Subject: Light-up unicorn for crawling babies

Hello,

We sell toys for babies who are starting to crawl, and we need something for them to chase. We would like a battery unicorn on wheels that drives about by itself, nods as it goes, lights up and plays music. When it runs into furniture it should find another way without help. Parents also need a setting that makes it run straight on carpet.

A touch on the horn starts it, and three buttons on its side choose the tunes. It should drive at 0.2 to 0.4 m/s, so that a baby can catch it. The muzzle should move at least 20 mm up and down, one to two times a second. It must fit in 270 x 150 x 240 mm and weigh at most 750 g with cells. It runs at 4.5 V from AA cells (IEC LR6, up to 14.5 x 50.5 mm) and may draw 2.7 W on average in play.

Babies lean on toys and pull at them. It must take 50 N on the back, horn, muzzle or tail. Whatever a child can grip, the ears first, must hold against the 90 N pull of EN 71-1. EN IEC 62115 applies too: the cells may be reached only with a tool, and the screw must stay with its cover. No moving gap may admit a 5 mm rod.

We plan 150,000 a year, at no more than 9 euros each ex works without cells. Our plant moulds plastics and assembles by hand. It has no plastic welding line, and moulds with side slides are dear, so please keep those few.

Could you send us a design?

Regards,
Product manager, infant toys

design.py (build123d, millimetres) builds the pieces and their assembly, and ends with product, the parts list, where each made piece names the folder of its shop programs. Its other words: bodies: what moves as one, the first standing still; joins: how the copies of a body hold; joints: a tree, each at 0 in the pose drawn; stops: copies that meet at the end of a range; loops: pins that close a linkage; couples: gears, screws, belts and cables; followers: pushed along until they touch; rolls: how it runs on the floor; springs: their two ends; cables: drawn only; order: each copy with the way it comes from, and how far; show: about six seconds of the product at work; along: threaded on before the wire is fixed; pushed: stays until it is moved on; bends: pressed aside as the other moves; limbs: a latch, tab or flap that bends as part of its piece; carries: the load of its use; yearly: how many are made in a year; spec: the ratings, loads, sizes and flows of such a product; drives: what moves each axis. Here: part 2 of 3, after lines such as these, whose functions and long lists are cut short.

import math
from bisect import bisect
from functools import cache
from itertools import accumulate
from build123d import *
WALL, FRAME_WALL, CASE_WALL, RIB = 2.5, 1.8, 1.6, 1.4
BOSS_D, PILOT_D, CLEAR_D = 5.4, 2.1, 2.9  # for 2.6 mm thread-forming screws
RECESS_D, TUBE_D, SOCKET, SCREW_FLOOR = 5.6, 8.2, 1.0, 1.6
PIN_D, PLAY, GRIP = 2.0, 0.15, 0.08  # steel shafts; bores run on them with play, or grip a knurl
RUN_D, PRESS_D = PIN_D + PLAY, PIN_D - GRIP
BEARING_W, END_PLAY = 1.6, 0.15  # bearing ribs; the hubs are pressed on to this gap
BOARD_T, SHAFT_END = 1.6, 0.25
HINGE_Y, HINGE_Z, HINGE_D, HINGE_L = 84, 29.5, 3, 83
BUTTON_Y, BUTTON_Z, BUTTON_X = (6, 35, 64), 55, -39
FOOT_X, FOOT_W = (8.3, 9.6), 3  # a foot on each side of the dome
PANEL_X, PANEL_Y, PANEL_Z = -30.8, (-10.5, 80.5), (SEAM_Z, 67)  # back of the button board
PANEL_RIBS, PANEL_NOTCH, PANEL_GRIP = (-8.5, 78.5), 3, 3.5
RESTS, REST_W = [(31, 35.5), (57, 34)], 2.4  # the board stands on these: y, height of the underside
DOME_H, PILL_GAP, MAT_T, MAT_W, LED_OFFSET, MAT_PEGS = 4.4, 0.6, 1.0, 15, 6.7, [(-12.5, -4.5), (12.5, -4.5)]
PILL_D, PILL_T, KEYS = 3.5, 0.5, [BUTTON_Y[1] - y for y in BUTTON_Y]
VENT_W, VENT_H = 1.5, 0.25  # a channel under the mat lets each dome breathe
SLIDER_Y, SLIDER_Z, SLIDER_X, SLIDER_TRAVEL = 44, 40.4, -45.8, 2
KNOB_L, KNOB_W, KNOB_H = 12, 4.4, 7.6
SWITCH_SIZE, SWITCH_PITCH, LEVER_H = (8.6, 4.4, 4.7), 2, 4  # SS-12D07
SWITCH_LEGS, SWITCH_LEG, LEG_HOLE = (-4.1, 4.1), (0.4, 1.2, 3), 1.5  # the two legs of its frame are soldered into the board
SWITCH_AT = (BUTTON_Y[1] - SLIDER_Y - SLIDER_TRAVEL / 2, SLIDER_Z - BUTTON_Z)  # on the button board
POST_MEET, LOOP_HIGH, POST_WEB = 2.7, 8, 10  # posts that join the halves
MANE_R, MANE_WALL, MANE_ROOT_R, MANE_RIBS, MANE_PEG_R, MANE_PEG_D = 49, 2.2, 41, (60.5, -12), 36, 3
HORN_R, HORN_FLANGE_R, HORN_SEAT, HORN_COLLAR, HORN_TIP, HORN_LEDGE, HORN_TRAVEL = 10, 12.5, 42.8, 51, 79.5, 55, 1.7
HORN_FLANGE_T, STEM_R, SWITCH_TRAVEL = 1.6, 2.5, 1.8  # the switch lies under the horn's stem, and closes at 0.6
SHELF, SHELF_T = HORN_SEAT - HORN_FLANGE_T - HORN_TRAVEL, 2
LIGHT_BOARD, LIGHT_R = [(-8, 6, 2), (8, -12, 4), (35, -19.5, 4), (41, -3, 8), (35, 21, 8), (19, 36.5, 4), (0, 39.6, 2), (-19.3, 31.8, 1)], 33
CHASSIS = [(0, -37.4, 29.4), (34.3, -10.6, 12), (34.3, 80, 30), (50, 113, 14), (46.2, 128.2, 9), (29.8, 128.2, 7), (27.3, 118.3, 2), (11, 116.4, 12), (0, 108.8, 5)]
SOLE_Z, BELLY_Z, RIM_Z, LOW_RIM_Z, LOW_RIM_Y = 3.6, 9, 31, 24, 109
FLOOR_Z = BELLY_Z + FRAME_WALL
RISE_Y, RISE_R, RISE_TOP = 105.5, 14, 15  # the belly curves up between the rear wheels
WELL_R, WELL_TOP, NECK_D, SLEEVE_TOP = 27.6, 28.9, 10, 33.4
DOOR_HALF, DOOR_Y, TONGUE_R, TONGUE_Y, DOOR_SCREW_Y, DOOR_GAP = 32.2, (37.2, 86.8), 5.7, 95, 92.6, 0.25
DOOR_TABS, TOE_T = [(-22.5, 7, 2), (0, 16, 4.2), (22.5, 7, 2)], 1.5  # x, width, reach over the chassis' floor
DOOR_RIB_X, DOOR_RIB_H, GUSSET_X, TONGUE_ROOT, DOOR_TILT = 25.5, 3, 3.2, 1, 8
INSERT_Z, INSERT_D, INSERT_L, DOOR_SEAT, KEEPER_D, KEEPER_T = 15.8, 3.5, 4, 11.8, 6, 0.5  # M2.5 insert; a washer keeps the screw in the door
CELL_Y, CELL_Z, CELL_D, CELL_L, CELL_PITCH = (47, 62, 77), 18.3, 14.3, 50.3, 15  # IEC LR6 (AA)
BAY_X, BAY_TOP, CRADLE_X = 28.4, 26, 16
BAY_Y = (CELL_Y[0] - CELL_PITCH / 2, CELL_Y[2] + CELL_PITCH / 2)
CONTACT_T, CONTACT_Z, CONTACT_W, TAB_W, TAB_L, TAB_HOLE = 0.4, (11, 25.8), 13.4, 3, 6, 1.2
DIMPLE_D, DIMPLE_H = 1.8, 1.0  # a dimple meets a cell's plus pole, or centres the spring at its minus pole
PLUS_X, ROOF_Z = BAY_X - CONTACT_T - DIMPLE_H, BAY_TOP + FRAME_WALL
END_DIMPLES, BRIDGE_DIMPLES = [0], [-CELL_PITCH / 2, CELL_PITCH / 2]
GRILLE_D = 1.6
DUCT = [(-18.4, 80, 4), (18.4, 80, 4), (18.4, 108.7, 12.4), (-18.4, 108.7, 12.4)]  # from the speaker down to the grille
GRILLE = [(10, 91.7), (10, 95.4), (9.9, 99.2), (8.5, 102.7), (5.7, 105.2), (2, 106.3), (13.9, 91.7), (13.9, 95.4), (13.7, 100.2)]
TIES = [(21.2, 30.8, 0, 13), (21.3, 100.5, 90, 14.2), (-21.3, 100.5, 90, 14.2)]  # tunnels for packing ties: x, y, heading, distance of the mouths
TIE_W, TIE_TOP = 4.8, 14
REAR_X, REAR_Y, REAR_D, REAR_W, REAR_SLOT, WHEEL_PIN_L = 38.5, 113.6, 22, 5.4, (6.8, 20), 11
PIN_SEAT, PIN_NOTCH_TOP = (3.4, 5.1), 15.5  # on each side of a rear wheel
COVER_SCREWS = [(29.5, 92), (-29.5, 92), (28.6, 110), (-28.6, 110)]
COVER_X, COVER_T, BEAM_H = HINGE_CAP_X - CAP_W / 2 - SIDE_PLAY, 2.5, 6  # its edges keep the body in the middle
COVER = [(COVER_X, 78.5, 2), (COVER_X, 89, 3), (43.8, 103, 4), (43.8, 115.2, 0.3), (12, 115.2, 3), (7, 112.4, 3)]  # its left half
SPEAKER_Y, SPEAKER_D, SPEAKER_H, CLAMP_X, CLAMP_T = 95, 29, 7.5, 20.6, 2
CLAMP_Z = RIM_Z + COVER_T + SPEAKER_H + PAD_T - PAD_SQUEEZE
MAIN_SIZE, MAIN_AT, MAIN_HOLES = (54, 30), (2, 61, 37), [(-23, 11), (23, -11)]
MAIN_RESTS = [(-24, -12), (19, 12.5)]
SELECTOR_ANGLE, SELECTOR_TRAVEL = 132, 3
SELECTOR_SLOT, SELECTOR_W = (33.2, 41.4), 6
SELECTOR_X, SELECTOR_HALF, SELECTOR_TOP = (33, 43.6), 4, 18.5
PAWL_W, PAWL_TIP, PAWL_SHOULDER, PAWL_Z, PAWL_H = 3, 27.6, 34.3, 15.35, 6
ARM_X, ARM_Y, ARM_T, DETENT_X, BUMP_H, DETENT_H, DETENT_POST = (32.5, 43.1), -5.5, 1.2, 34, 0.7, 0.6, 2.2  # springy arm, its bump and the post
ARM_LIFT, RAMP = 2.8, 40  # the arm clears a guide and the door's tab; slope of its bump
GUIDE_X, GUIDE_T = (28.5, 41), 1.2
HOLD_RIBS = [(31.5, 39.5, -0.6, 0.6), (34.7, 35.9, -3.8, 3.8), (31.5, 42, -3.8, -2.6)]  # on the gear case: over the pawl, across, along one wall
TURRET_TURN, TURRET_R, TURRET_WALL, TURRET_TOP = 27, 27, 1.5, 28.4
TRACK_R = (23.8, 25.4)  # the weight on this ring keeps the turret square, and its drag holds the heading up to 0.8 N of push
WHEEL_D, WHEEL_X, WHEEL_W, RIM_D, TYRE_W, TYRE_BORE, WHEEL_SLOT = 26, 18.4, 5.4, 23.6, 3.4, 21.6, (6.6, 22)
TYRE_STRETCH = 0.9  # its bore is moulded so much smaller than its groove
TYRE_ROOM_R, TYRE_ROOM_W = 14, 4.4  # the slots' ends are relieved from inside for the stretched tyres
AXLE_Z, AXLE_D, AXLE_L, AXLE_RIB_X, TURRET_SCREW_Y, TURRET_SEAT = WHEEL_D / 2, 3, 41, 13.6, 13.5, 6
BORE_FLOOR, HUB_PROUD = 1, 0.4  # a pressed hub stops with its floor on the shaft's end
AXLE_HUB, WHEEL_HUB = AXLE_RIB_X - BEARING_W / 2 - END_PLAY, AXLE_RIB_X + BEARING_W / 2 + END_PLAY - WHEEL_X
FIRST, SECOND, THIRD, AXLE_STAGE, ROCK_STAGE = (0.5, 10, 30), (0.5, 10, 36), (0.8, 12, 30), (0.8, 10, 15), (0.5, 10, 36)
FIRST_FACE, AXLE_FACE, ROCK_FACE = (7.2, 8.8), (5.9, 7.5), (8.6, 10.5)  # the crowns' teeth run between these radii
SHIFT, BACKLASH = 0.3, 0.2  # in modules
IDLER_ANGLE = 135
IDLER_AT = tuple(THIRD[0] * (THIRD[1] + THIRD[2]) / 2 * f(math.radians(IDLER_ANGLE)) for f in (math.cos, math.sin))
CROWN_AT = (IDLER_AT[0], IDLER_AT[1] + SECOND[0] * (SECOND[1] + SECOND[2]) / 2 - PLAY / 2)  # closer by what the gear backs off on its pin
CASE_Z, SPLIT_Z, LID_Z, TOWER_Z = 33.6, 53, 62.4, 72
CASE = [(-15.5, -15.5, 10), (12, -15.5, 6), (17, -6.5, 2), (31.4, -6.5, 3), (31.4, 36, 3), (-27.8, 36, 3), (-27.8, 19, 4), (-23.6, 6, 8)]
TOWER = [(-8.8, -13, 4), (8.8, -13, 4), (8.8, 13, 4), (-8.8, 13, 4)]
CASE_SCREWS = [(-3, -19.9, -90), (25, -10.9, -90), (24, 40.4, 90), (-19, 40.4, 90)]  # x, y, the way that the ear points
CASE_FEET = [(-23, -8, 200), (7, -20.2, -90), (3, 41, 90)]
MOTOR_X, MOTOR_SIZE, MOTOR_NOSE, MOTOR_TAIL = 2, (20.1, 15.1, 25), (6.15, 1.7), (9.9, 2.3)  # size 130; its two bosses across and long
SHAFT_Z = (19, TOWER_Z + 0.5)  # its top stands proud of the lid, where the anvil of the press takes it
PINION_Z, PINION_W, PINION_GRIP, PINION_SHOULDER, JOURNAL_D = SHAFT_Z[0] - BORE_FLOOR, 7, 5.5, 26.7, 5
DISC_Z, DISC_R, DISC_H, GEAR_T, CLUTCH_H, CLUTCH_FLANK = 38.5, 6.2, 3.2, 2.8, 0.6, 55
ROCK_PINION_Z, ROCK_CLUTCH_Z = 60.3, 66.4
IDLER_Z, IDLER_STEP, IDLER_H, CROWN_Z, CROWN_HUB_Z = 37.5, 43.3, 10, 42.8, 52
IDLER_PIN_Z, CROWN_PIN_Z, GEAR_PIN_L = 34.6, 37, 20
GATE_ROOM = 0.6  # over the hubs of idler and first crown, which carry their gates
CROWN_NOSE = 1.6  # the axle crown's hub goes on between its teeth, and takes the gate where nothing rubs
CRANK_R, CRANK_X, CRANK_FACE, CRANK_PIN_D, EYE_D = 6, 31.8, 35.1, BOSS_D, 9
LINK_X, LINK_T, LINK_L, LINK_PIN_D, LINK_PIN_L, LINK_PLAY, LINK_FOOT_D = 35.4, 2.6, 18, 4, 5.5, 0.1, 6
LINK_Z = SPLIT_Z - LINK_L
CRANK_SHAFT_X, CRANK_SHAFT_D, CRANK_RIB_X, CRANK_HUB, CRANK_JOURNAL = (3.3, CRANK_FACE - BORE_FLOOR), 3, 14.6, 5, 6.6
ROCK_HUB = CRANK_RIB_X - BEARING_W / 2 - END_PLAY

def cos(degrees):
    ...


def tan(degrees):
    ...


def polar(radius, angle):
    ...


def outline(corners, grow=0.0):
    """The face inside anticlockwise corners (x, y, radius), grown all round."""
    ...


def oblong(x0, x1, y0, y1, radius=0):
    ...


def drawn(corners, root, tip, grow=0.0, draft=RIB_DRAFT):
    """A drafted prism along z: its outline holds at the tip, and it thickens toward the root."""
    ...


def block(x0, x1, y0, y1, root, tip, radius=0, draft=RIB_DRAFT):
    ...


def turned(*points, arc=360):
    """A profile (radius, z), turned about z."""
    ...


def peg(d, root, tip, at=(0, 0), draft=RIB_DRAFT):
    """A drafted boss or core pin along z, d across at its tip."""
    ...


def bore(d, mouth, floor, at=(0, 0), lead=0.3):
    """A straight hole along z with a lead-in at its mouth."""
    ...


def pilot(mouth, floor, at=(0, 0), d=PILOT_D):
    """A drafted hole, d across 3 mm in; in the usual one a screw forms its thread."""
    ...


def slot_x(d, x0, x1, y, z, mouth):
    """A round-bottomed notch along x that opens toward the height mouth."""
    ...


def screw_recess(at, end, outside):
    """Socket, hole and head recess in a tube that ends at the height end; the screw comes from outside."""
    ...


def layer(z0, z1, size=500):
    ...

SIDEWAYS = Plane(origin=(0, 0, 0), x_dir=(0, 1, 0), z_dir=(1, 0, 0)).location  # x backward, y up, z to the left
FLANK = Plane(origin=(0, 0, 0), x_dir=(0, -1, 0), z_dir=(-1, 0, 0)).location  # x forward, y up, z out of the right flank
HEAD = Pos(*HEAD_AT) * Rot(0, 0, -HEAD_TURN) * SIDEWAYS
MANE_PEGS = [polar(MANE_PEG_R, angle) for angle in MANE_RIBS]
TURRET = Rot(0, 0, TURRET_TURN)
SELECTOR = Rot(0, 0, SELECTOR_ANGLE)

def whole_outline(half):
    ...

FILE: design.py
def make_power_slider():
    reach = PANEL_X - BOARD_T - SWITCH_SIZE[2] - 0.3 - SLIDER_X  # down to the slide switch's case
    with BuildPart() as slider:
        add(block(-KNOB_L / 2 - 3, KNOB_L / 2 + 3, -4.2, 4.2, 0, -1.2, 1, 0))
        add(block(-KNOB_L / 2 + 0.1, KNOB_L / 2 - 0.1, -KNOB_W / 2 + 0.1, KNOB_W / 2 - 0.1, 0, KNOB_H, 1.2))
        fillet(slider.edges().group_by(Axis.Z)[-1], 0.8)
        add(block(-2.2, 2.2, -2.1, 2.1, -1.2, -reach, 0.6))
        add(block(-1.05, 1.05, -1.15, 1.15, -reach, LEVER_H - reach, draft=0), mode=Mode.SUBTRACT)  # a straight seat on the switch's lever
        add([block(-0.9, 0.9, -1, 1, -reach, 2), *(block(hand * 2.6, hand * 4.6, -0.8, 0.8, -1.2, KNOB_H - 1.5) for hand in (1, -1))], mode=Mode.SUBTRACT)
    return slider.part


def make_contact_mat():
    """Three silicone domes, each moulded onto a carbon pill, between windows for the LED and the button's feet."""
    near, far, pill = LED_OFFSET - 1.2, FOOT_X[1] + 0.7, PILL_GAP + PILL_T
    with BuildPart() as mat:
        with BuildSketch():
            RectangleRounded(2 * (KEYS[0] + far + 2), MAT_W, 3)
            with Locations([(x + hand * (near + far) / 2, 0) for x in KEYS for hand in (1, -1)]):
                RectangleRounded(far - near, FOOT_W + 2.2, 0.8, mode=Mode.SUBTRACT)
        extrude(amount=MAT_T)
        for x in KEYS:
            add(Pos(x, 0) * turned((0, 0.5), (4.7, 0.5), (4.7, MAT_T), (2.7, 3.2), (2.6, DOME_H), (0, DOME_H)))
            add(Pos(x, 0) * turned((0, -1), (4.2, -1), (4.2, 0.6), (2.2, 2.8), (1.9, 2.8), (PILL_D / 2, pill), (0, pill)), mode=Mode.SUBTRACT)
        add([block(x - far, x + far, -VENT_W / 2, VENT_W / 2, -1, VENT_H, draft=0) for x in KEYS], mode=Mode.SUBTRACT)
        add([peg(2.7, 0, -BOARD_T - 1, at, 0) for at in MAT_PEGS])
    return mat.part


# ================================================================ chassis
def door_outline(root=0):
    (front, back), r = DOOR_Y, TONGUE_R
    return [(-DOOR_HALF, front, 4), (DOOR_HALF, front, 4), (DOOR_HALF, back, 4), (r, back, root), (r, TONGUE_Y + r, r - 0.1), (-r, TONGUE_Y + r, r - 0.1),
            (-r, back, root), (-DOOR_HALF, back, 4)]


def wheel_housing(hand, wall=0.0):
    """The fairing round a rear wheel, or with wall the room in it; the chassis' own wall trims it."""
    sole, top = oblong(hand * 32, hand * 45.6, 100.5, 127.8, 6), oblong(hand * 22.4, hand * 55, 86, 136, 14)
    with BuildPart() as fairing:
        for z, corners, grow in ((SOLE_Z + wall, sole, 0), (RISE_TOP + wall, top, 0), (RIM_Z - 2, top, 0.5)):
            with BuildSketch(Plane.XY.offset(z)):
                add(outline(corners, grow - wall * 0.6))
        loft(ruled=True)
    return fairing.part


def belly_rise(wall=0.0):
    """What lies under the curve in which the belly rises at the rear."""
    r, top = RISE_R - wall, BELLY_Z + RISE_R
    with BuildPart() as under:
        with BuildSketch(Plane.YZ):
            with BuildLine():
                curve = CenterArc((RISE_Y, top), r, -90, 60)
                Polyline(curve @ 1, curve @ 1 + (curve % 1) * 30, (150, top + 20), (150, 0), (RISE_Y, 0), curve @ 0)
            make_face()
        extrude(amount=REAR_X - 7 - wall * 0.3, both=True)
    return under.part


def contact_slots(turn):
    """Slots for the single and the double contact at one end of the battery bay."""
    single, double = (CELL_Y[2], CONTACT_W), ((CELL_Y[0] + CELL_Y[1]) / 2, CONTACT_W + CELL_PITCH)
    slots = [block(BAY_X - 1, BAY_X, y - w / 2 - 0.15, y + w / 2 + 0.15, FLOOR_Z - 1, BAY_TOP) for y, w in (single, double)]
    slots += [block(BAY_X - 3, BAY_X - 0.5, y - w / 2 + 1.6, y + w / 2 - 1.6, FLOOR_Z - 1, BAY_TOP) for y, w in (single, double)]
    slots += [block(BAY_X - 1.2, BAY_X, y - 2, y + 2, BAY_TOP - 0.5, ROOF_Z + 1, draft=0) for y, _ in (single, double)]  # their tabs
    return [slot.rotate(Axis((0, CELL_Y[1], 0), (0, 0, 1)), turn) for slot in slots]


def tie_mouths(x, y, heading, apart, grow=0.0):
    half, near = TIE_W / 2, apart / 2 - TIE_W / 2
    corners = [(near, -half, 0), (near + TIE_W, -half, half - 0.1), (near + TIE_W, half, half - 0.1), (near, half, 0)]
    return [Pos(x, y) * Rot(0, 0, heading + turn) * drawn(corners, SOLE_Z, TIE_TOP + grow, grow) for turn in (0, 180)]


def tie_channel(x, y, heading, apart):
    near = apart / 2 - TIE_W / 2 + 0.1
    return Pos(x, y) * Rot(0, 0, heading) * block(-near, near, 0.1 - TIE_W / 2, TIE_W / 2 - 0.1, TIE_TOP + 3, FLOOR_Z)


def tab_pockets():
    return [block(x - wide / 2 - 0.2, x + wide / 2 + 0.2, DOOR_Y[0] - reach - 0.4, BAY_Y[0] + 0.3, FLOOR_Z, FLOOR_Z + TOE_T + 1, draft=0) for x, wide, reach in DOOR_TABS]


def gusset_pocket(grow=0.0):
    half = GUSSET_X + RIB / 2 + 0.4 + grow
    return block(-half, half, BAY_Y[1] - 1, DOOR_SCREW_Y, BELLY_Z, FLOOR_Z + DOOR_RIB_H + 0.3 + grow)


def link_notch():
    """The link's foot swings clear of the rim here."""
    return block(WELL_R + 3, LINK_X + LINK_T, -LINK_FOOT_D, LINK_FOOT_D, RIM_Z + 1, LINK_Z - CRANK_R - LINK_FOOT_D / 2 - 0.7, draft=5)


def pawl_way():
    return SELECTOR * block(WELL_R - 1, WELL_R + 3, -PAWL_W / 2 - 0.15, PAWL_W / 2 + 0.15, RIM_Z + 1, PAWL_Z - PAWL_H / 2 - 0.15)


def hinge_notch():
    return slot_x(HINGE_D + PLAY, -45, 45, HINGE_Y, HINGE_Z, RIM_Z + 1)


def rim_step():
    """Where the rim lies lower, under the rear hooves."""
    return block(-70, 70, LOW_RIM_Y, 150, RIM_Z + 1, LOW_RIM_Z, draft=5)


@cache
def tub_room(wall):
    """The inside of the chassis' tub, that far in from its skin."""
    with BuildPart() as room:
        add(layer(BELLY_Z + wall, RIM_Z + 1))
        add(belly_rise(wall), mode=Mode.SUBTRACT)
        add([wheel_housing(hand, wall) for hand in (1, -1)])
        add(drawn(whole_outline(CHASSIS), RIM_Z + 1, SOLE_Z, -wall), mode=Mode.INTERSECT)
    return room.part


def main_spots(spots):
    return [(MAIN_AT[0] + x, MAIN_AT[1] + y) for x, y in spots]


def make_chassis():
    shape, roof = whole_outline(CHASSIS), ROOF_Z
    with BuildPart() as skin:
        add(drawn(shape, RIM_Z + 1, BELLY_Z, 0.25))
        fillet(skin.edges().group_by(Axis.Z)[0], 1.6)
        add(belly_rise(), mode=Mode.SUBTRACT)
        add(turned((0, SOLE_Z), (WELL_R + 1.3, SOLE_Z), (WELL_R + 3.9, FLOOR_Z), (0, FLOOR_Z)))  # guard ring round the turret
        add([wheel_housing(hand) for hand in (1, -1)])
        add(drawn(shape, RIM_Z, SOLE_Z - 1, -0.05), mode=Mode.INTERSECT)
    with BuildPart() as room:
        add(tub_room(FRAME_WALL))
        add(peg(2 * (WELL_R + 1.7), SOLE_Z, RIM_Z + 2, draft=0.55), mode=Mode.SUBTRACT)
        add(drawn([(0, 0, 0), (*polar(40, -146), 0), (0, -50, 0), (*polar(40, -34), 0)], SOLE_Z, RIM_Z + 2), mode=Mode.SUBTRACT)  # no sliver beside the well
        add(drawn(door_outline(), SOLE_Z, FLOOR_Z + FRAME_WALL, 1.6), mode=Mode.SUBTRACT)  # the door's ledge
        add(block(-BAY_X - FRAME_WALL, BAY_X + FRAME_WALL, BAY_Y[0] - FRAME_WALL, BAY_Y[1] + FRAME_WALL, SOLE_Z, roof, 1), mode=Mode.SUBTRACT)
        add(block(-5.9, 5.9, BAY_Y[1] - 5, DOOR_SCREW_Y + 5.9, SOLE_Z, INSERT_Z, 4), mode=Mode.SUBTRACT)
        add(peg(INSERT_D + 4, SOLE_Z, INSERT_Z + INSERT_L, (0, DOOR_SCREW_Y)), mode=Mode.SUBTRACT)
        for x, y, heading, apart in TIES:
            reach = apart / 2 + TIE_W / 2 + RIB
            add(Pos(x, y) * Rot(0, 0, heading) * block(-reach, reach, -TIE_W / 2 - RIB, TIE_W / 2 + RIB, SOLE_Z, TIE_TOP + RIB, 3.4), mode=Mode.SUBTRACT)
        for x in (REAR_X, -REAR_X):
            add([block(x + hand * PIN_SEAT[0], x + hand * (WHEEL_PIN_L / 2 + 0.1), REAR_Y - 3.4, REAR_Y + 3.4, SOLE_Z, PIN_NOTCH_TOP) for hand in (1, -1)],
                mode=Mode.SUBTRACT)
    with BuildPart() as chassis:
        add(skin.part)
        add(room.part, mode=Mode.SUBTRACT)
        add([rim_step(), link_notch()], mode=Mode.SUBTRACT)
        add([peg(BOSS_D, SOLE_Z, RIM_Z, at).intersect(tub_room(FRAME_WALL / 2)).solid() for at in COVER_SCREWS])
        add(drawn(DUCT, FLOOR_Z - 1, RIM_Z).cut(drawn(DUCT, RIM_Z + 1, FLOOR_Z - 2, -RIB - 0.25), belly_rise(FRAME_WALL / 2)))
        # turret well and the sleeve that its neck runs in
        add(peg(NECK_D + 3.4, RIM_Z, SLEEVE_TOP))
        add([peg(2 * WELL_R - 0.45, SOLE_Z - 1, WELL_TOP, draft=0.55), bore(NECK_D + 0.2, WELL_TOP, SLEEVE_TOP + 1)], mode=Mode.SUBTRACT)
        # battery bay, door recess and the seat of the insert
        add(drawn(door_outline(TONGUE_ROOT), BELLY_Z - 1, FLOOR_Z, DOOR_GAP), mode=Mode.SUBTRACT)
        add(block(2 - BAY_X, BAY_X - 2, *BAY_Y, FLOOR_Z - 1, BAY_TOP), mode=Mode.SUBTRACT)
        add(contact_slots(0) + contact_slots(180), mode=Mode.SUBTRACT)
        for x in (CRADLE_X, -CRADLE_X):
            cradle = block(x - RIB / 2, x + RIB / 2, BAY_Y[0] - 1, BAY_Y[1] + 1, BAY_TOP + 0.5, CELL_Z + 2.5)
            add(cradle.cut(*(slot_x(CELL_D + 0.4, x - 2, x + 2, y, CELL_Z, CELL_Z - 1) for y in CELL_Y)))
        add([*tab_pockets(), gusset_pocket()], mode=Mode.SUBTRACT)
        add([peg(TUBE_D + 0.5, BELLY_Z, INSERT_Z - SCREW_FLOOR, (0, DOOR_SCREW_Y)), peg(CLEAR_D, BELLY_Z, INSERT_Z + 1, (0, DOOR_SCREW_Y), 0)], mode=Mode.SUBTRACT)
        add(bore(INSERT_D, INSERT_Z + INSERT_L, INSERT_Z, (0, DOOR_SCREW_Y)), mode=Mode.SUBTRACT)
        # grille, wheel slots, selector slot
        with BuildSketch():
            with Locations([(hand * x, y) for x, y in GRILLE for hand in (1, -1)]):
                Circle(GRILLE_D / 2)
            with Locations((REAR_X, REAR_Y), (-REAR_X, REAR_Y)):
                RectangleRounded(REAR_SLOT[0] - 0.4, REAR_SLOT[1], 1)
            with Locations(SELECTOR * Pos(sum(SELECTOR_SLOT) / 2, 0)):
                RectangleRounded(SELECTOR_SLOT[1] - SELECTOR_SLOT[0], SELECTOR_W, 0.6)
        extrude(amount=FLOOR_Z + 0.8, mode=Mode.SUBTRACT)
        for tie in TIES:
            add([*tie_mouths(*tie), tie_channel(*tie)], mode=Mode.SUBTRACT)
        # selector's guides (the low one lies under its arm), detent post and the pawl's way through the well
        add([SELECTOR * block(GUIDE_X[0], end, hand * (SELECTOR_HALF + 0.25), hand * (SELECTOR_HALF + 0.25 + GUIDE_T), FLOOR_Z, top)
             for hand, end, top in ((1, GUIDE_X[1], SELECTOR_TOP), (-1, GUIDE_X[1] - 3, FLOOR_Z + ARM_LIFT - 0.4))])
        add(SELECTOR * peg(DETENT_POST, FLOOR_Z, FLOOR_Z + 6, (DETENT_X - SELECTOR_TRAVEL / 2, ARM_Y - (ARM_T + DETENT_POST) / 2 - BUMP_H + DETENT_H)))
        add(pawl_way(), mode=Mode.SUBTRACT)
        # notches for the hinge shaft and the rear wheels' pins
        add(hinge_notch(), mode=Mode.SUBTRACT)
        add([slot_x(RUN_D, x - WHEEL_PIN_L / 2 - 0.5, x + WHEEL_PIN_L / 2 + 0.5, REAR_Y, REAR_D / 2, PIN_NOTCH_TOP + 1) for x in (REAR_X, -REAR_X)], mode=Mode.SUBTRACT)
        # posts for gear case and main board
        foot = SPLIT_Z - WALL
        posts = [((x, y), RIM_Z if y < 0 else roof, foot) for x, y, _ in CASE_FEET] + [(at, roof, MAIN_AT[2]) for at in main_spots(MAIN_HOLES)]
        add([peg(BOSS_D, root, top, at) for at, root, top in posts] + [peg(2.6, roof, MAIN_AT[2], at) for at in main_spots(MAIN_RESTS)])
        add([Pos(x, y) * Rot(0, 0, angle) * block(*web, root - 0.5, foot - 3) for (x, y, angle), (_, root, _) in zip(CASE_FEET, posts)
             for web in ((-0.6, 0.6, -6.5, 6.5), (0, 4.4, -0.6, 0.6))])
        add([pilot(top, root + 0.5, at) for at, root, top in posts] + [pilot(RIM_Z, FLOOR_Z + 0.5, at) for at in COVER_SCREWS], mode=Mode.SUBTRACT)
    return chassis.part


def make_battery_door():
    top, end, at = FLOOR_Z - 0.05, INSERT_Z - SCREW_FLOOR, (0, DOOR_SCREW_Y)
    with BuildPart() as door:
        add(drawn(door_outline(TONGUE_ROOT), BELLY_Z, top))
        for x, wide, reach in DOOR_TABS:
            add([block(x - wide / 2, x + wide / 2, DOOR_Y[0], DOOR_Y[0] + 2.1, top, top + 0.25 + TOE_T, draft=0),
                 block(x - wide / 2, x + wide / 2, DOOR_Y[0] - reach, DOOR_Y[0] + 1, top + 0.25, top + 0.25 + TOE_T, draft=0)])
        ribs = [*(y + CELL_PITCH / 2 for y in CELL_Y[:2]), BAY_Y[1] - 0.9]  # between the cells and behind them
        add([block(-DOOR_RIB_X, DOOR_RIB_X, y - 0.55, y + 0.55, top, top + DOOR_RIB_H) for y in ribs])
        cell_room = slot_x(CELL_D + 0.5, -TONGUE_R, TONGUE_R, CELL_Y[2], CELL_Z, BAY_TOP)
        add([block(x - RIB / 2, x + RIB / 2, CELL_Y[2], DOOR_SCREW_Y, top, top + DOOR_RIB_H).cut(cell_room) for x in (GUSSET_X, -GUSSET_X)])  # carry the tongue
        add(peg(TUBE_D, top, end, at))
        add([peg(RECESS_D, BELLY_Z - 1, DOOR_SEAT, at), peg(CLEAR_D, BELLY_Z, end, at, 0), peg(KEEPER_D + 0.2, end + 1, end - KEEPER_T, at)], mode=Mode.SUBTRACT)
    return door.part


def contact(dimples, bent=True):
    """A plate with a dimple for each cell. Its tab passes through the bay's roof and is bent over there; a lead is soldered to an end contact's."""
    width, height, bend = CONTACT_W + CELL_PITCH * (len(dimples) - 1), CONTACT_Z[1] - CONTACT_Z[0], ROOF_Z - 0.1 - CONTACT_Z[0]
    spots, r, t = [(x, CELL_Z - CONTACT_Z[0]) for x in dimples], DIMPLE_D / 2, CONTACT_T
    rest = height + TAB_L - bend - bent * 1.5 * t * math.pi / 2
    end = Plane((0, bend + t, -t), x_dir=(1, 0, 0), z_dir=(0, 1, 0)) if bent else Plane((0, bend, 0))
    with BuildPart() as plate:
        with BuildSketch():
            RectangleRounded(width, height, 0.6, align=(Align.CENTER, Align.MIN))
            Rectangle(TAB_W, bend, align=(Align.CENTER, Align.MIN))
        extrude(amount=t)
        if bent:
            revolve(plate.faces().sort_by(Axis.Y)[-1], Axis((0, bend, -t), (-1, 0, 0)), 90)
        with BuildSketch(end):
            add(outline([(-TAB_W / 2, 0, 0), (TAB_W / 2, 0, 0), (TAB_W / 2, rest, 0.6), (-TAB_W / 2, rest, 0.6)]))
            with Locations((0, rest - TAB_W / 2)):
                Circle(TAB_HOLE / 2, mode=Mode.SUBTRACT)
        extrude(amount=t)
        dimple = turned((0, 0), (r + DIMPLE_H, 0), (r, DIMPLE_H), (0, DIMPLE_H))
        add([Pos(*at, t) * dimple for at in spots])
        add([Pos(*at) * dimple for at in spots], mode=Mode.SUBTRACT)
    return plate.part


def make_end_contact():
    return contact(END_DIMPLES)


def make_bridge_contact():
    return contact(BRIDGE_DIMPLES)


def make_rear_cover():
    """It holds the hinge shaft down and carries the speaker. Four legs bear on the rear wheels' pins, under a beam along its rear edge."""
    top, shape = RIM_Z + COVER_T, COVER + [(-x, y, r) for x, y, r in COVER[::-1]]
    edge = [(x - 0.2 * (x > REAR_X), y - 0.1, 0) for x, y, _ in COVER[3:]]
    edge += [(-x, y, r) for x, y, r in edge[::-1]]
    with BuildPart() as cover:
        add(drawn(shape, RIM_Z, top))
        add(drawn(edge + [(x, y - 1.8, r) for x, y, r in edge[::-1]], top, top + BEAM_H, -0.15))
        for x in (REAR_X, -REAR_X):
            for a, b in ((x + hand * PIN_SEAT[0], x + hand * PIN_SEAT[1]) for hand in (1, -1)):
                add([block(a, b, REAR_Y - 6, REAR_Y + 1.3, RIM_Z, PIN_NOTCH_TOP + 0.3),
                     block(a, b, REAR_Y - 0.9, REAR_Y + 0.9, PIN_NOTCH_TOP + 0.3, REAR_D / 2 + RUN_D / 2 + 0.05)])
        add(Pos(0, SPEAKER_Y) * turned((0, top), (SPEAKER_D / 2 + 1.6, top), (SPEAKER_D / 2 + 1.55, top + 2), (0, top + 2)))
        add([bore(SPEAKER_D + 0.3, top + 2, top, (0, SPEAKER_Y)), peg(SPEAKER_D - 4, top + 1, RIM_Z - 1, (0, SPEAKER_Y))], mode=Mode.SUBTRACT)
        for x in (CLAMP_X, -CLAMP_X):
            add(peg(BOSS_D, top, CLAMP_Z, (x, SPEAKER_Y)))
            add(pilot(CLAMP_Z, top - 0.3, (x, SPEAKER_Y)), mode=Mode.SUBTRACT)
        with Locations([(x, y, top) for x, y in COVER_SCREWS]):
            Hole(CLEAR_D / 2, COVER_T + 0.1)
    return cover.part


def make_speaker_clamp():
    with BuildPart() as clamp:
        with BuildSketch():
            SlotCenterToCenter(2 * CLAMP_X, 8)
            Circle(8.4)
            with Locations((CLAMP_X, 0), (-CLAMP_X, 0)):
                Circle(CLEAR_D / 2, mode=Mode.SUBTRACT)
        extrude(amount=CLAMP_T)
        add(turned((6.7, 0), (8.1, 0), (8.05, -2.5), (6.85, -2.5)))  # goes round the magnet
    return clamp.part


def make_rear_wheel():
    r, w = REAR_D / 2, REAR_W / 2
    upper = [(PRESS_D / 2, w), (PRESS_D / 2 + 0.3, w + 0.3), (2.5, w + 0.3), (2.55, 0.9), (r - 2.05, 0.9), (r - 2, w), (r - 0.6, w), (r - 0.04, w - 0.6)]
    with BuildPart() as wheel:
        add(turned(*upper, (r, 0), *((x, -z) for x, z in upper[::-1])))
    return wheel.part


def make_selector():
    (front, back), floor, pad = SELECTOR_X, FLOOR_Z + 0.05, PAWL_Z - PAWL_H / 2 - 0.1
    knob, free = (SELECTOR_SLOT[0] + SELECTOR_TRAVEL, SELECTOR_SLOT[1]), floor + ARM_LIFT
    with BuildPart() as selector:
        add(block(front, back, -SELECTOR_HALF, SELECTOR_HALF, floor, SELECTOR_TOP))
        add(block(PAWL_SHOULDER, back - RIB, -2.65, 2.65, SELECTOR_TOP + 1, pad), mode=Mode.SUBTRACT)
        add(block(front - 1, PAWL_SHOULDER + 1, -PAWL_W / 2 - 0.1, PAWL_W / 2 + 0.1, SELECTOR_TOP + 1, pad), mode=Mode.SUBTRACT)
        add(block(knob[0] + 0.05, knob[1] - 0.05, 0.2 - SELECTOR_W / 2, SELECTOR_W / 2 - 0.2, floor, BELLY_Z - 2.4, 1.2))
        add(block(knob[0] + 1.3, knob[1] - 1.3, -1.5, 1.5, pad + 1, BELLY_Z - 1), mode=Mode.SUBTRACT)
        add([block(*ARM_X, ARM_Y - ARM_T / 2 + 0.04, ARM_Y + ARM_T / 2 - 0.04, free, SELECTOR_TOP),
             block(ARM_X[1] - 1.2, ARM_X[1], ARM_Y, 0.5 - SELECTOR_HALF, free, SELECTOR_TOP)])
        ramp = (BUMP_H + 0.1) / tan(RAMP)
        bump = [(-ramp, 0.4, 0), (-ramp, 0.1, 0), (0, -BUMP_H, 0.3), (ramp, 0.1, 0), (ramp, 0.4, 0)]
        add(Pos(DETENT_X, ARM_Y - ARM_T / 2) * drawn(bump, free, SELECTOR_TOP))
    return selector.part


def make_pawl():
    """z points from its shoulder to the turret."""
    with BuildPart() as pawl:
        add(block(-PAWL_H / 2, PAWL_H / 2, -2.45, 2.45, 0, -1.5, draft=0))
        add(block(0.1 - PAWL_H / 2, PAWL_H / 2 - 0.1, 0.07 - PAWL_W / 2, PAWL_W / 2 - 0.07, 0, PAWL_SHOULDER - PAWL_TIP))
        chamfer(pawl.edges().group_by(Axis.Z)[-1], 0.4)
        add(peg(2.7, -1.5, -3.2))
    return pawl.part


# ================================================================ gears
def half_tooth(module, teeth, shift, radius):
    """Half the angle that a 20 degree involute tooth takes up at that radius."""
    involute = lambda a: math.tan(a) - a
    base = module * teeth / 2 * cos(20)
    return math.degrees((math.pi / 2 + 2 * shift * tan(20) - BACKLASH / 2) / teeth + involute(math.radians(20)) - involute(math.acos(min(base / radius, 1))))


def spur(module, teeth, z0, z1):
    """A spur gear with a tooth on +x; pinions are shifted out and their wheels in."""
    shift = SHIFT if teeth < 17 else -SHIFT
    pitch = module * teeth / 2
    root, tip = pitch + (shift - 1.2) * module, pitch + (shift + 0.9) * module
    start = max(root, pitch * cos(20))
    flank = [(r, half_tooth(module, teeth, shift, r)) for r in (start, (start + tip) / 2, tip)]
    edges = []
    for k in range(teeth):
        up, down = ([Vector(*polar(r, k * 360 / teeth + hand * a), z0) for r, a in flank] for hand in (-1, 1))
        feet = [Vector(*polar(root, angle), z0) for angle in (k * 360 / teeth - flank[0][1], k * 360 / teeth + flank[0][1], (k + 1) * 360 / teeth - flank[0][1])]
        edges += [Edge.make_three_point_arc(*up), Edge.make_line(up[2], down[2]), Edge.make_three_point_arc(*down[::-1]), Edge.make_line(feet[1], feet[2])]
        if start > root:
            edges += [Edge.make_line(feet[0], up[0]), Edge.make_line(down[0], feet[1])]
    return Solid.extrude(Face(Wire(edges)), (0, 0, z1 - z0))


def crown_root(stage):
    """From the pinion's axis to the root of the crown's teeth."""
    return stage[0] * (stage[1] / 2 + SHIFT + 1.15)


def crown(stage, face, axis_z, thick=1.8):
    """A face gear whose pinion lies at the height axis_z over it, with a gap on +x. Its flanks lie flatter toward the rim, as the pinion needs."""
    module, pinion, teeth = stage
    root, tip = crown_root(stage), module * (pinion / 2 + SHIFT - 0.75)
    ends = []
    for ring in (face[0] + f * (face[1] - face[0]) for f in (0, 0.25, 0.6, 1.03)):
        roll = ring * pinion / teeth
        lean = math.tan(math.acos(module * pinion / 2 * cos(20) / roll))
        half = lambda d: roll * math.radians(180 / pinion - half_tooth(module, pinion, SHIFT, roll)) - BACKLASH * module / 2 + (d - roll) * lean
        ends.append(Wire.make_polygon([(ring, hand * half(d), axis_z - d) for hand, d in ((-1, root + 0.02), (1, root + 0.02), (1, tip), (-1, tip))]))
    tooth = Solid.make_loft(ends, ruled=True)
    with BuildPart() as gear:
        add(peg(2 * face[1] + 2, axis_z - root - thick, axis_z - root, draft=0))
        add([Rot(0, 0, (k + 0.5) * 360 / teeth) * tooth for k in range(teeth)])
        add(peg(2 * face[1], axis_z - root - thick - 1, axis_z, draft=0), mode=Mode.INTERSECT)
    return gear.part


def clutch_ridges(inner, outer, z, way, play=0.0):
    """Six V ridges on the face at z; they ride out of the disc's grooves under overload."""
    high = CLUTCH_H + play
    top, foot = 0.3 + play / 2, 0.3 + play / 2 + (high + 0.1) * tan(CLUTCH_FLANK)
    corners = [(inner, y, z + way * h) for y, h in ((-foot, -0.1), (foot, -0.1), (top, high), (-top, high))]
    ridge = Solid.extrude(Face(Wire.make_polygon(corners)), (outer - inner, 0, 0))
    return [Rot(0, 0, 60 * k) * ridge for k in range(6)]


def make_motor_pinion():
    with BuildPart() as pinion:
        add(spur(FIRST[0], FIRST[1], 0, 5))
        add(bore(PRESS_D, 0, 6, lead=0.2), mode=Mode.SUBTRACT)
    return pinion.part


def make_first_crown():
    axis = SPLIT_Z - CROWN_Z
    with BuildPart() as gear:
        add(crown(FIRST, FIRST_FACE, axis))
        add([spur(SECOND[0], SECOND[1], 0, axis - crown_root(FIRST) - 1), peg(4.2, axis - crown_root(FIRST), CROWN_HUB_Z - CROWN_Z)])
        add(bore(RUN_D, 0, axis, lead=0.2), mode=Mode.SUBTRACT)
    return gear.part


def make_idler_gear():
    step = IDLER_STEP - IDLER_Z
    with BuildPart() as gear:
        add([spur(THIRD[0], THIRD[1], 0, step), spur(SECOND[0], SECOND[2], step, step + 2.5), peg(4.2, step + 2.5, IDLER_H)])
        add(bore(RUN_D, 0, IDLER_H + 1), mode=Mode.SUBTRACT)
    return gear.part

def make_clutch_gear():
    with BuildPart() as gear:
        add(spur(THIRD[0], THIRD[2], 0, GEAR_T))
        add(turned((3.4, GEAR_T), (3.45, GEAR_T - 1), (8.8, GEAR_T - 1), (8.85, GEAR_T)), mode=Mode.SUBTRACT)
        add(clutch_ridges(4, 6, 0, -1))
        add(bore(RUN_D, 0, GEAR_T + 1), mode=Mode.SUBTRACT)
    return gear.part


def make_rock_pinion():
    top = ROCK_CLUTCH_Z - ROCK_PINION_Z
    with BuildPart() as pinion:
        add([spur(ROCK_STAGE[0], ROCK_STAGE[1], 0, top - 1.4), peg(7.6, top - 1.4, top, draft=0)])
        add(clutch_ridges(2.7, 3.5, top, 1))
        add(bore(RUN_D, 0, top + 1, lead=0.2), mode=Mode.SUBTRACT)
    return pinion.part


def make_clutch_disc():
    with BuildPart() as disc:
        add(turned((0, 0), (DISC_R, 0), (DISC_R, -1.9), (2.6, -1.9), (2.55, -DISC_H), (0, -DISC_H)))
        add(clutch_ridges(2.55, DISC_R + 1, 0, -1, 0.04), mode=Mode.SUBTRACT)
        add(bore(PRESS_D, -DISC_H, 1), mode=Mode.SUBTRACT)
    return disc.part


def make_turret_pinion():
    """Its flange carries the turret when the toy is lifted. The shaft slides in as far as the teeth, and is pressed down to the floor of the bore."""
    shoulder, top = PINION_SHOULDER - PINION_Z, SLEEVE_TOP - 0.6 - PINION_Z
    with BuildPart() as pinion:
        add([spur(AXLE_STAGE[0], AXLE_STAGE[1], 0, PINION_W), peg(2 * JOURNAL_D + 0.2, PINION_W, shoulder), peg(JOURNAL_D - 0.1, shoulder, top)])
        add([pilot(top, BORE_FLOOR + PINION_GRIP, d=RUN_D + 0.05), peg(PRESS_D, top, BORE_FLOOR, draft=0), peg(1.2, -1, top, draft=0)], mode=Mode.SUBTRACT)
    return pinion.part


def shaft_crown(stage, face, reach, d, nose=0.0):
    """A crown that is pressed on a shaft; its pinion's axis lies on z = 0, and its hub reaches down to the next bearing."""
    with BuildPart() as gear:
        add([crown(stage, face, 0), peg(d + 3, -crown_root(stage) - 1, -reach)])
        if nose:
            add(peg(d + 3, -crown_root(stage), nose - crown_root(stage)))
        add(bore(d - GRIP, -reach, 0), mode=Mode.SUBTRACT)
    return gear.part


def make_axle_crown():
    return shaft_crown(AXLE_STAGE, AXLE_FACE, AXLE_HUB, AXLE_D, CROWN_NOSE)


def make_rock_crown():
    return shaft_crown(ROCK_STAGE, ROCK_FACE, ROCK_HUB, CRANK_SHAFT_D)


def make_crank():
    """The link's eye runs on its pin, between a shoulder and the washer of a screw that seats on the pin's end."""
    face, shoulder, end = (x - CRANK_X for x in (CRANK_FACE, LINK_X - LINK_PLAY, LINK_X + LINK_T + LINK_PLAY))
    pin = (CRANK_R, 0)
    with BuildPart() as crank:
        add([peg(2 * CRANK_R + EYE_D - 0.6, 0, face), peg(CRANK_JOURNAL - PLAY, 0, -CRANK_HUB), peg(EYE_D - 1, face, shoulder, pin),
             peg(CRANK_PIN_D - 0.06, shoulder, end, pin)])
        chamfer(crank.edges().group_by(Axis.Z)[-1], 0.3)
        add([bore(CRANK_SHAFT_D - GRIP, -CRANK_HUB, face - BORE_FLOOR), pilot(end, -1, pin)], mode=Mode.SUBTRACT)
    return crank.part


def make_link():
    with BuildPart() as link:
        with BuildSketch():
            Circle(EYE_D / 2)
            SlotCenterPoint((LINK_L / 2, 0), (LINK_L, 0), LINK_FOOT_D)
            Circle(CRANK_PIN_D / 2 + 0.08, mode=Mode.SUBTRACT)
        extrude(amount=LINK_T)
        add(peg(LINK_PIN_D - 0.1, LINK_T, LINK_T + LINK_PIN_L, (LINK_L, 0)))
        chamfer(link.edges().group_by(Axis.Z)[-1], 0.3)
        add(peg(1.6, -1, LINK_T - 0.6, (LINK_L, 0)), mode=Mode.SUBTRACT)
    return link.part


def shaft(d, length):
    with BuildPart() as wire:
        Cylinder(d / 2, length, align=(Align.CENTER, Align.CENTER, Align.MIN))
        chamfer(wire.edges().filter_by(GeomType.CIRCLE), SHAFT_END)
    return wire.part


def make_upright_shaft():
    return shaft(PIN_D, SHAFT_Z[1] - SHAFT_Z[0])


def make_crank_shaft():
    return shaft(CRANK_SHAFT_D, CRANK_SHAFT_X[1] - CRANK_SHAFT_X[0])


def axle_profile():
    """Radius and length. One end is thinner, so that the wheel there runs free and the turret can swing without a tyre skidding."""
    r, free, step = AXLE_D / 2, (AXLE_D - GRIP - PLAY) / 2, AXLE_L / 2 - WHEEL_X - WHEEL_HUB
    return [(0, 0), (free - SHAFT_END, 0), (free, SHAFT_END), (free, step), (r, step + 0.3), (r, AXLE_L - SHAFT_END), (r - SHAFT_END, AXLE_L), (0, AXLE_L)]


def make_axle():
    with BuildPart() as axle:
        add(turned(*axle_profile()))
    return axle.part


def make_wheel_pin():
    return shaft(PIN_D, WHEEL_PIN_L)


def make_hinge_shaft():
    return shaft(HINGE_D, HINGE_L)


CLUTCH_SPRING = dict(wire=0.5, outer=3.3, active_coils=27, free_length=24, fitted_length=ROCK_PINION_Z - DISC_Z - GEAR_T)  # the shaft centres it
PAWL_SPRING = dict(wire=0.2, outer=3.4, active_coils=6, free_length=9, fitted_length=SELECTOR_X[1] - RIB - PAWL_SHOULDER - 1.5)
HORN_SPRING = dict(wire=0.7, outer=14, active_coils=4, free_length=20, fitted_length=HORN_LEDGE - SHELF)
CELL_SPRING = dict(wire=0.5, outer=5, active_coils=4, free_length=7.8, fitted_length=BAY_X - CONTACT_T + PLUS_X - CELL_L)


def coil(spring):
    with BuildPart() as tube:
        with BuildSketch():
            Circle(spring["outer"] / 2)
            Circle(spring["outer"] / 2 - spring["wire"], mode=Mode.SUBTRACT)
        extrude(amount=spring["fitted_length"])
    return tube.part


def make_clutch_spring():
    return coil(CLUTCH_SPRING)


def make_pawl_spring():
    return coil(PAWL_SPRING)


def make_horn_spring():
    return coil(HORN_SPRING)


def make_cell_spring():
    return coil(CELL_SPRING)


# ================================================================ gear case
def ears(spots, root, tip):
    return [Pos(x, y) * Rot(0, 0, angle) * drawn([(-5.6, -3.9, 0), (3.9, -3.9, 3.8), (3.9, 3.9, 3.8), (-5.6, 3.9, 0)], root, tip) for x, y, angle in spots]


def case_ribs(root):
    """The motor's cradle and the crank shaft's bearing, in either half."""
    y, rear, flat = CROWN_AT[1], MOTOR_X + MOTOR_SIZE[2], SPLIT_Z + math.copysign(MOTOR_SIZE[1] / 2 + 0.05, root - SPLIT_Z)
    return [block(MOTOR_X - 1.7, MOTOR_X - 0.2, y - 8.5, y + 12, root, SPLIT_Z),
            *(block(rear + 0.2, rear + 4, y + v - 0.6, y + v + 0.6, root, SPLIT_Z) for v in (-5.9, 0, 5.9)),
            *(block(x, x + RIB, y - 8, y + 12, root, flat) for x in (MOTOR_X + 6, MOTOR_X + 18)),
            block(CRANK_RIB_X - BEARING_W / 2, CRANK_RIB_X + BEARING_W / 2, -12, 4, root, SPLIT_Z)]


def case_seats(mouth):
    y, rear = CROWN_AT[1], MOTOR_X + MOTOR_SIZE[2]
    return [slot_x(MOTOR_NOSE[0] + 0.1, MOTOR_X - 2.2, MOTOR_X + 0.2, y, SPLIT_Z, mouth),
            slot_x(MOTOR_TAIL[0] + 0.2, rear - 0.2, rear + MOTOR_TAIL[1] + 0.2, y, SPLIT_Z, mouth),
            slot_x(CRANK_SHAFT_D + PLAY, CRANK_RIB_X - 2, CRANK_RIB_X + 2, 0, SPLIT_Z, mouth), slot_x(CRANK_JOURNAL + PLAY, CRANK_X - 4, CRANK_X, 0, SPLIT_Z, mouth),
            *(slot_x(2, rear + 1, CRANK_X, y + hand * 8, SPLIT_Z, mouth) for hand in (1, -1))]  # the last two pass the motor's leads


def make_gear_case():
    floor, sleeve = CASE_Z + CASE_WALL, NECK_D + 3.4
    with BuildPart() as case:
        add([drawn(CASE, SPLIT_Z, CASE_Z), *ears(CASE_SCREWS + CASE_FEET, SPLIT_Z, SPLIT_Z - WALL)])
        add(drawn(CASE, SPLIT_Z + 1, floor, -CASE_WALL).cut(*case_ribs(CASE_Z)), mode=Mode.SUBTRACT)
        add([peg(BOSS_D, SPLIT_Z, top, (x, y)) for x, y, _ in CASE_SCREWS for top in (SPLIT_Z - 8, SPLIT_Z + SOCKET)])
        add([pilot(SPLIT_Z + SOCKET, SPLIT_Z - 6.6, (x, y)) for x, y, _ in CASE_SCREWS], mode=Mode.SUBTRACT)
        add([peg(CLEAR_D, SPLIT_Z + 1, SPLIT_Z - WALL - 1, (x, y), 0) for x, y, _ in CASE_FEET] + case_seats(SPLIT_Z + 1), mode=Mode.SUBTRACT)
        add([peg(5, floor, IDLER_Z - 0.05, IDLER_AT), peg(4.4, floor, CROWN_Z - 0.05, CROWN_AT)])
        add([bore(PIN_D + 0.02, IDLER_Z - 0.05, IDLER_PIN_Z, IDLER_AT), bore(PIN_D + 0.02, CROWN_Z - 0.05, CROWN_PIN_Z, CROWN_AT),
             bore(2.3, floor, CASE_Z - 1)], mode=Mode.SUBTRACT)
        add(turned((sleeve / 2 + 0.1, CASE_Z), (sleeve / 2 + 1.5, CASE_Z), (sleeve / 2 + 1.45, CASE_Z - 2),
                   (sleeve / 2 + 0.3, CASE_Z - 2)))  # pilot on the turret's sleeve
        add([SELECTOR * block(*size, CASE_Z + 1, SELECTOR_TOP + 0.25) for size in HOLD_RIBS])  # keeps selector and pawl down
    return case.part


def make_gear_case_lid():
    roof = LID_Z - CASE_WALL
    with BuildPart() as lid:
        add([drawn(CASE, SPLIT_Z, LID_Z, 0.1), drawn(TOWER, LID_Z, TOWER_Z), *ears(CASE_SCREWS, SPLIT_Z, SPLIT_Z + SOCKET + SCREW_FLOOR)])
        add([drawn(CASE, SPLIT_Z - 1, roof, 0.1 - CASE_WALL).cut(*case_ribs(LID_Z)), drawn(TOWER, roof, TOWER_Z - CASE_WALL, -CASE_WALL)], mode=Mode.SUBTRACT)
        add([screw_recess((x, y), SPLIT_Z, SPLIT_Z + 4) for x, y, _ in CASE_SCREWS] + case_seats(SPLIT_Z - 1), mode=Mode.SUBTRACT)
        stubs = [(IDLER_AT, roof, IDLER_Z + IDLER_H + GATE_ROOM), (CROWN_AT, roof, CROWN_HUB_Z + GATE_ROOM), ((0, 0), TOWER_Z - CASE_WALL, ROCK_CLUTCH_Z + DISC_H + 0.15)]
        add([peg(4.3, root, tip, at) for at, root, tip in stubs])
        for (at, _, tip), foot in zip(stubs, (IDLER_PIN_Z, CROWN_PIN_Z)):  # the gear pins are shut in, and the stubs cored from above
            add([bore(PIN_D + 0.04, tip, foot + GEAR_PIN_L + 0.1, at), peg(2, LID_Z + 1, foot + GEAR_PIN_L + 1.3, at)], mode=Mode.SUBTRACT)
        add(bore(RUN_D, stubs[2][2], TOWER_Z + 1, lead=0.2), mode=Mode.SUBTRACT)
    return lid.part


# ================================================================ turret
def axle_bearings(root):
    return [block(hand * AXLE_RIB_X - BEARING_W / 2, hand * AXLE_RIB_X + BEARING_W / 2, -4, 4, root, AXLE_Z) for hand in (1, -1)]


def lock_notch():
    """The pawl locks the turret here."""
    return SELECTOR * block(TURRET_R - 2.5, TURRET_R + 1, -PAWL_W / 2 - 0.25, PAWL_W / 2 + 0.25, SOLE_Z, SELECTOR_TOP + 1)


def make_turret_housing():
    rim, roof = SOLE_Z + TURRET_WALL, TURRET_TOP - TURRET_WALL
    with BuildPart() as housing:
        add(turned((TURRET_R - TURRET_WALL, rim), (TURRET_R, rim), (TURRET_R - 0.25, TURRET_TOP - 0.6), (TURRET_R - 0.85, TURRET_TOP),
                   (TRACK_R[1] + 0.3, TURRET_TOP), (TRACK_R[1], WELL_TOP), (TRACK_R[0], WELL_TOP), (TRACK_R[0] - 0.3, TURRET_TOP), (NECK_D / 2, TURRET_TOP),
                   (NECK_D / 2 - 0.05, SLEEVE_TOP - 0.6), (NECK_D / 2 - 0.45, SLEEVE_TOP - 0.2), (JOURNAL_D / 2 + 0.05, SLEEVE_TOP - 0.2),
                   (JOURNAL_D / 2 + 0.11, roof + 0.3), (JOURNAL_D / 2 + 0.4, roof), (TURRET_R - TURRET_WALL - 0.24, roof)))
        add(axle_bearings(roof))
        chord = math.sqrt((TURRET_R - 1.2) ** 2 - AXLE_RIB_X ** 2)
        add([block(x - 0.6, x + 0.6, -chord, chord, roof, roof - 6) for x in (AXLE_RIB_X, -AXLE_RIB_X)])  # lead the wheels' load out to the track
        add(block(1 - TURRET_R, -WHEEL_X - WHEEL_W / 2 - HUB_PROUD - 0.3, -0.7, 0.7, roof, AXLE_Z - AXLE_D))  # keeps the free wheel on the axle
        add(slot_x(AXLE_D + PLAY, -WHEEL_X, WHEEL_X, 0, AXLE_Z, AXLE_Z - 1), mode=Mode.SUBTRACT)
        for y in (TURRET_SCREW_Y, -TURRET_SCREW_Y):
            add(peg(BOSS_D, roof, TURRET_SEAT + SCREW_FLOOR, (0, y)))
            add(pilot(TURRET_SEAT + SCREW_FLOOR, roof - 0.5, (0, y)), mode=Mode.SUBTRACT)
        add(lock_notch(), mode=Mode.SUBTRACT)
    return housing.part


def make_turret_cover():
    top, end = SOLE_Z + TURRET_WALL, TURRET_SEAT + SCREW_FLOOR + SOCKET
    with BuildPart() as cover:
        with BuildSketch(Plane.XY.offset(SOLE_Z)):
            Circle(TURRET_R)
            with Locations((WHEEL_X, 0), (-WHEEL_X, 0)):
                RectangleRounded(*WHEEL_SLOT, 1.4, mode=Mode.SUBTRACT)
        extrude(amount=TURRET_WALL)
        with Locations((WHEEL_X, 0, AXLE_Z), (-WHEEL_X, 0, AXLE_Z)):
            Cylinder(TYRE_ROOM_R, TYRE_ROOM_W, rotation=(0, 90, 0), mode=Mode.SUBTRACT)
        add(axle_bearings(top))
        add(slot_x(AXLE_D + PLAY, -WHEEL_X, WHEEL_X, 0, AXLE_Z, AXLE_Z + 1), mode=Mode.SUBTRACT)
        for y in (TURRET_SCREW_Y, -TURRET_SCREW_Y):
            add(peg(TUBE_D, top, end, (0, y)))
            add(screw_recess((0, y), end, 0), mode=Mode.SUBTRACT)
    return cover.part


def make_drive_wheel():
    r, groove, w, hub = RIM_D / 2, TYRE_BORE / 2, WHEEL_W / 2, AXLE_D / 2 + 1.6
    side = [(hub, 0.8), (groove - 1.5, 0.8), (groove - 1.45, w), (r, w), (r, TYRE_W / 2), (groove, TYRE_W / 2)]
    with BuildPart() as wheel:
        add(turned((0, w + HUB_PROUD), (hub - 0.05, w + HUB_PROUD), *side, *((x, -z) for x, z in side[::-1]), (hub - 0.07, WHEEL_HUB), (0, WHEEL_HUB)))
        add(bore(AXLE_D - GRIP, WHEEL_HUB, w + HUB_PROUD - BORE_FLOOR), mode=Mode.SUBTRACT)
    return wheel.part


def make_tyre():
    with BuildPart() as tyre:
        with BuildSketch():
            Circle(WHEEL_D / 2)
            Circle((TYRE_BORE - TYRE_STRETCH) / 2, mode=Mode.SUBTRACT)
        extrude(amount=TYRE_W / 2, both=True)
        fillet(tyre.edges().filter_by(GeomType.CIRCLE).sort_by(SortBy.RADIUS)[-2:], 0.8)
    return tyre.part


# ================================================================ circuit boards
def make_main_board():
    with BuildPart() as board:
        with BuildSketch():
            RectangleRounded(*MAIN_SIZE, 2)
            with Locations(MAIN_HOLES):
                Circle(CLEAR_D / 2, mode=Mode.SUBTRACT)
        extrude(amount=BOARD_T)
    return board.part


def button_board_outline():
    """Seen from the flank, about the middle button; the two notches take ribs of the back shell."""
    (rear, front), (low, high) = (BUTTON_Y[1] - y for y in PANEL_Y[::-1]), (z - BUTTON_Z for z in PANEL_Z)
    a, b = BUTTON_Y[1] - PANEL_RIBS[0] - 0.95, BUTTON_Y[1] - PANEL_RIBS[1] + 0.95
    step, notch = BUTTON_Y[1] - RESTS[0][0] + 2, high - PANEL_NOTCH
    return [(rear, low, 1), (step, low, 1), (step + 8, low + 7, 2), (front, low + 7, 1), (front, notch, 1), (a, notch, 0.5), (a, high, 0.5), (b, high, 0.5),
            (b, notch, 0.5), (rear, notch, 1)]


def make_button_board():
    with BuildPart() as board:
        with BuildSketch():
            add(outline(button_board_outline()))
            with Locations(MAT_PEGS):
                Circle(1.22, mode=Mode.SUBTRACT)
            with Locations([(SWITCH_AT[0] + x, SWITCH_AT[1]) for x in SWITCH_LEGS]):
                Circle(LEG_HOLE / 2, mode=Mode.SUBTRACT)
        extrude(amount=BOARD_T)
    return board.part


def make_light_board():
    with BuildPart() as board:
        with BuildSketch():
            add(outline(LIGHT_BOARD))
            with Locations(MANE_PEGS):
                Circle(MANE_PEG_D / 2 + 0.05, mode=Mode.SUBTRACT)
        extrude(amount=BOARD_T)
    return board.part


# ================================================================ bought parts
def screw(d, length, tip, flange=0.0):
    """A pan head screw with a cross recess; tip is the length of its point."""
    head, high = round(1.9 * d, 1) / 2, 0.83 * d
    rim = [(flange / 2, 0), (flange / 2, 0.6), (head, 0.6)] if flange else [(head, 0)]
    with BuildPart() as part:
        add(turned((0, -length), (0.1 * d if tip > 1 else d / 2 - tip, -length), (d / 2, tip - length), (d / 2, 0), *rim, (head, 0.55 * high),
                   (0.67 * head, high), (0, high)))
        wing = block(-0.2 * d, 0.2 * d, -0.1 * d, 0.1 * d, high, high / 3, draft=0).fuse(block(-0.52 * d, 0.52 * d, -0.1 * d, 0.1 * d, high, 0.6 * high, draft=0))
        add([wing, Rot(0, 0, 90) * wing], mode=Mode.SUBTRACT)
    return part.part


def ring(inside, outside, z0, z1):
    return turned((inside / 2, z0), (outside / 2, z0), (outside / 2, z1), (inside / 2, z1))


def cell():
    return turned((0, 0), (6.75, 0), (CELL_D / 2, 0.5), (CELL_D / 2, 48.6), (6.75, 49.1), (2.55, 49.1), (2.55, CELL_L), (0, CELL_L))


def carbon_pill():
    return peg(PILL_D, 0, PILL_T, draft=0)


def motor_case():
    wide, flat, long = MOTOR_SIZE
    with BuildPart() as part:
        with BuildSketch():
            Circle(wide / 2)
            Rectangle(wide, flat, mode=Mode.INTERSECT)
        extrude(amount=-long)
        add([peg(MOTOR_NOSE[0], 0, MOTOR_NOSE[1], draft=0), peg(MOTOR_TAIL[0], -long, -long - MOTOR_TAIL[1], draft=0)])
        add([peg(RUN_D, 2, -long - 1, draft=0), peg(12.6, -2.8, 4.8 - long, draft=0)], mode=Mode.SUBTRACT)
    return part.part


def motor_rotor():
    long = MOTOR_SIZE[2]
    return turned((0, -long - 0.8), (1, -long - 0.8), (1, 5 - long), (6, 5 - long), (6, -3), (1, -3), (1, 9.5), (0, 9.5))


def speaker():
    r = SPEAKER_D / 2
    return turned((0, 1.6), (4, 2.4), (r - 1.6, 0.8), (r - 1.6, 0), (r, 0), (r, 2.4), (r - 1.5, 2.4), (6.5, 4.2), (6.5, SPEAKER_H), (0, SPEAKER_H))


def slide_switch():
    """Case and lever, on z = 0; the lever stands at the front end of its slot."""
    (long, wide, high), (thick, broad, deep) = SWITCH_SIZE, SWITCH_LEG
    case = block(-long / 2, long / 2, -wide / 2, wide / 2, 0, high, draft=0).cut(block(-1 - SLIDER_TRAVEL / 2, 1 + SLIDER_TRAVEL / 2, -1.05, 1.05, 2, 6, draft=0))
    legs = [block(x - thick / 2, x + thick / 2, -broad / 2, broad / 2, 0, -deep, draft=0) for x in SWITCH_LEGS]
    return case.fuse(*legs), Pos(SLIDER_TRAVEL / 2, 0) * block(-1, 1, -1, 1, 2.05, high + LEVER_H, draft=0)


def push_switch():
    """Case and plunger of a side-push switch; z is the way that the plunger points, from its tip."""
    case = block(-3, 3, -3, 3, -5.9, -2.3, draft=0).cut(peg(3.5, 0, -3.3 - SWITCH_TRAVEL, draft=0))
    return case, peg(3.4, -3.3, 0, draft=0)


# ================================================================ where the copies stand
def meshing(turn, teeth, toward, other):
    """The turn of a gear with other teeth that lies toward that angle from one with teeth, which stands at turn."""
    return toward + 180 + 180 / other + (toward - turn) * teeth / other


def facing_in(x, y, z, tooth=1):
    """z points to -x, and x up or down."""
    return Plane((x, y, z), x_dir=(0, 0, tooth), z_dir=(-1, 0, 0)).location


def spot(place, *local):
    return [round(v, 3) for v in (place * Pos(*local)).position]


def way(place, *local):
    return [round(v, 5) for v in (place * Pos(*local)).position - place.position]


FLIP = Rot(180, 0, 0)
IDLER_TURN = meshing(0, SECOND[1], -90, SECOND[2])
CLUTCH_TURN = meshing(IDLER_TURN, THIRD[1], IDLER_ANGLE + 180, THIRD[2])
CRANK_TURN = math.degrees(math.acos(CRANK_R / (2 * LINK_L))) - 90  # mid-stroke
CRANK_PIN = polar(CRANK_R, CRANK_TURN)
LINK = Pos(LINK_X, CRANK_PIN[0], SPLIT_Z + CRANK_PIN[1]) * SIDEWAYS * Rot(0, 0, math.degrees(math.atan2(-LINK_L - CRANK_PIN[1], -CRANK_PIN[0])))
MOTOR = Pos(MOTOR_X, CROWN_AT[1], SPLIT_Z) * FLANK
WHEELS = [TURRET * Rot(0, 0, turn) * Pos(WHEEL_X, 0, AXLE_Z) * SIDEWAYS for turn in (0, 180)]
REARS = [Pos(x, REAR_Y, REAR_D / 2) * SIDEWAYS for x in (REAR_X, -REAR_X)]
PAWL = SELECTOR * facing_in(PAWL_SHOULDER, 0, PAWL_Z)
BAY_ENDS = [Pos(0, CELL_Y[1]) * Rot(0, 0, turn) * Pos(BAY_X, 0, CONTACT_Z[0]) * FLANK for turn in (0, 180)]
CELLS = [Pos(0, y, CELL_Z) * Rot(0, 90 * hand, 0) * Pos(0, 0, PLUS_X - CELL_L) for y, hand in zip(CELL_Y, (1, -1, 1))]
BUTTONS = [Pos(BUTTON_X, y, BUTTON_Z) * FLANK for y in BUTTON_Y]
PANEL = Pos(PANEL_X, BUTTON_Y[1], BUTTON_Z) * FLANK
POWER_SWITCH = Pos(PANEL_X - BOARD_T, SLIDER_Y + SLIDER_TRAVEL / 2, SLIDER_Z) * FLANK
LIGHTS = HEAD * Pos(0, 0, -POST_MEET - BOARD_T)
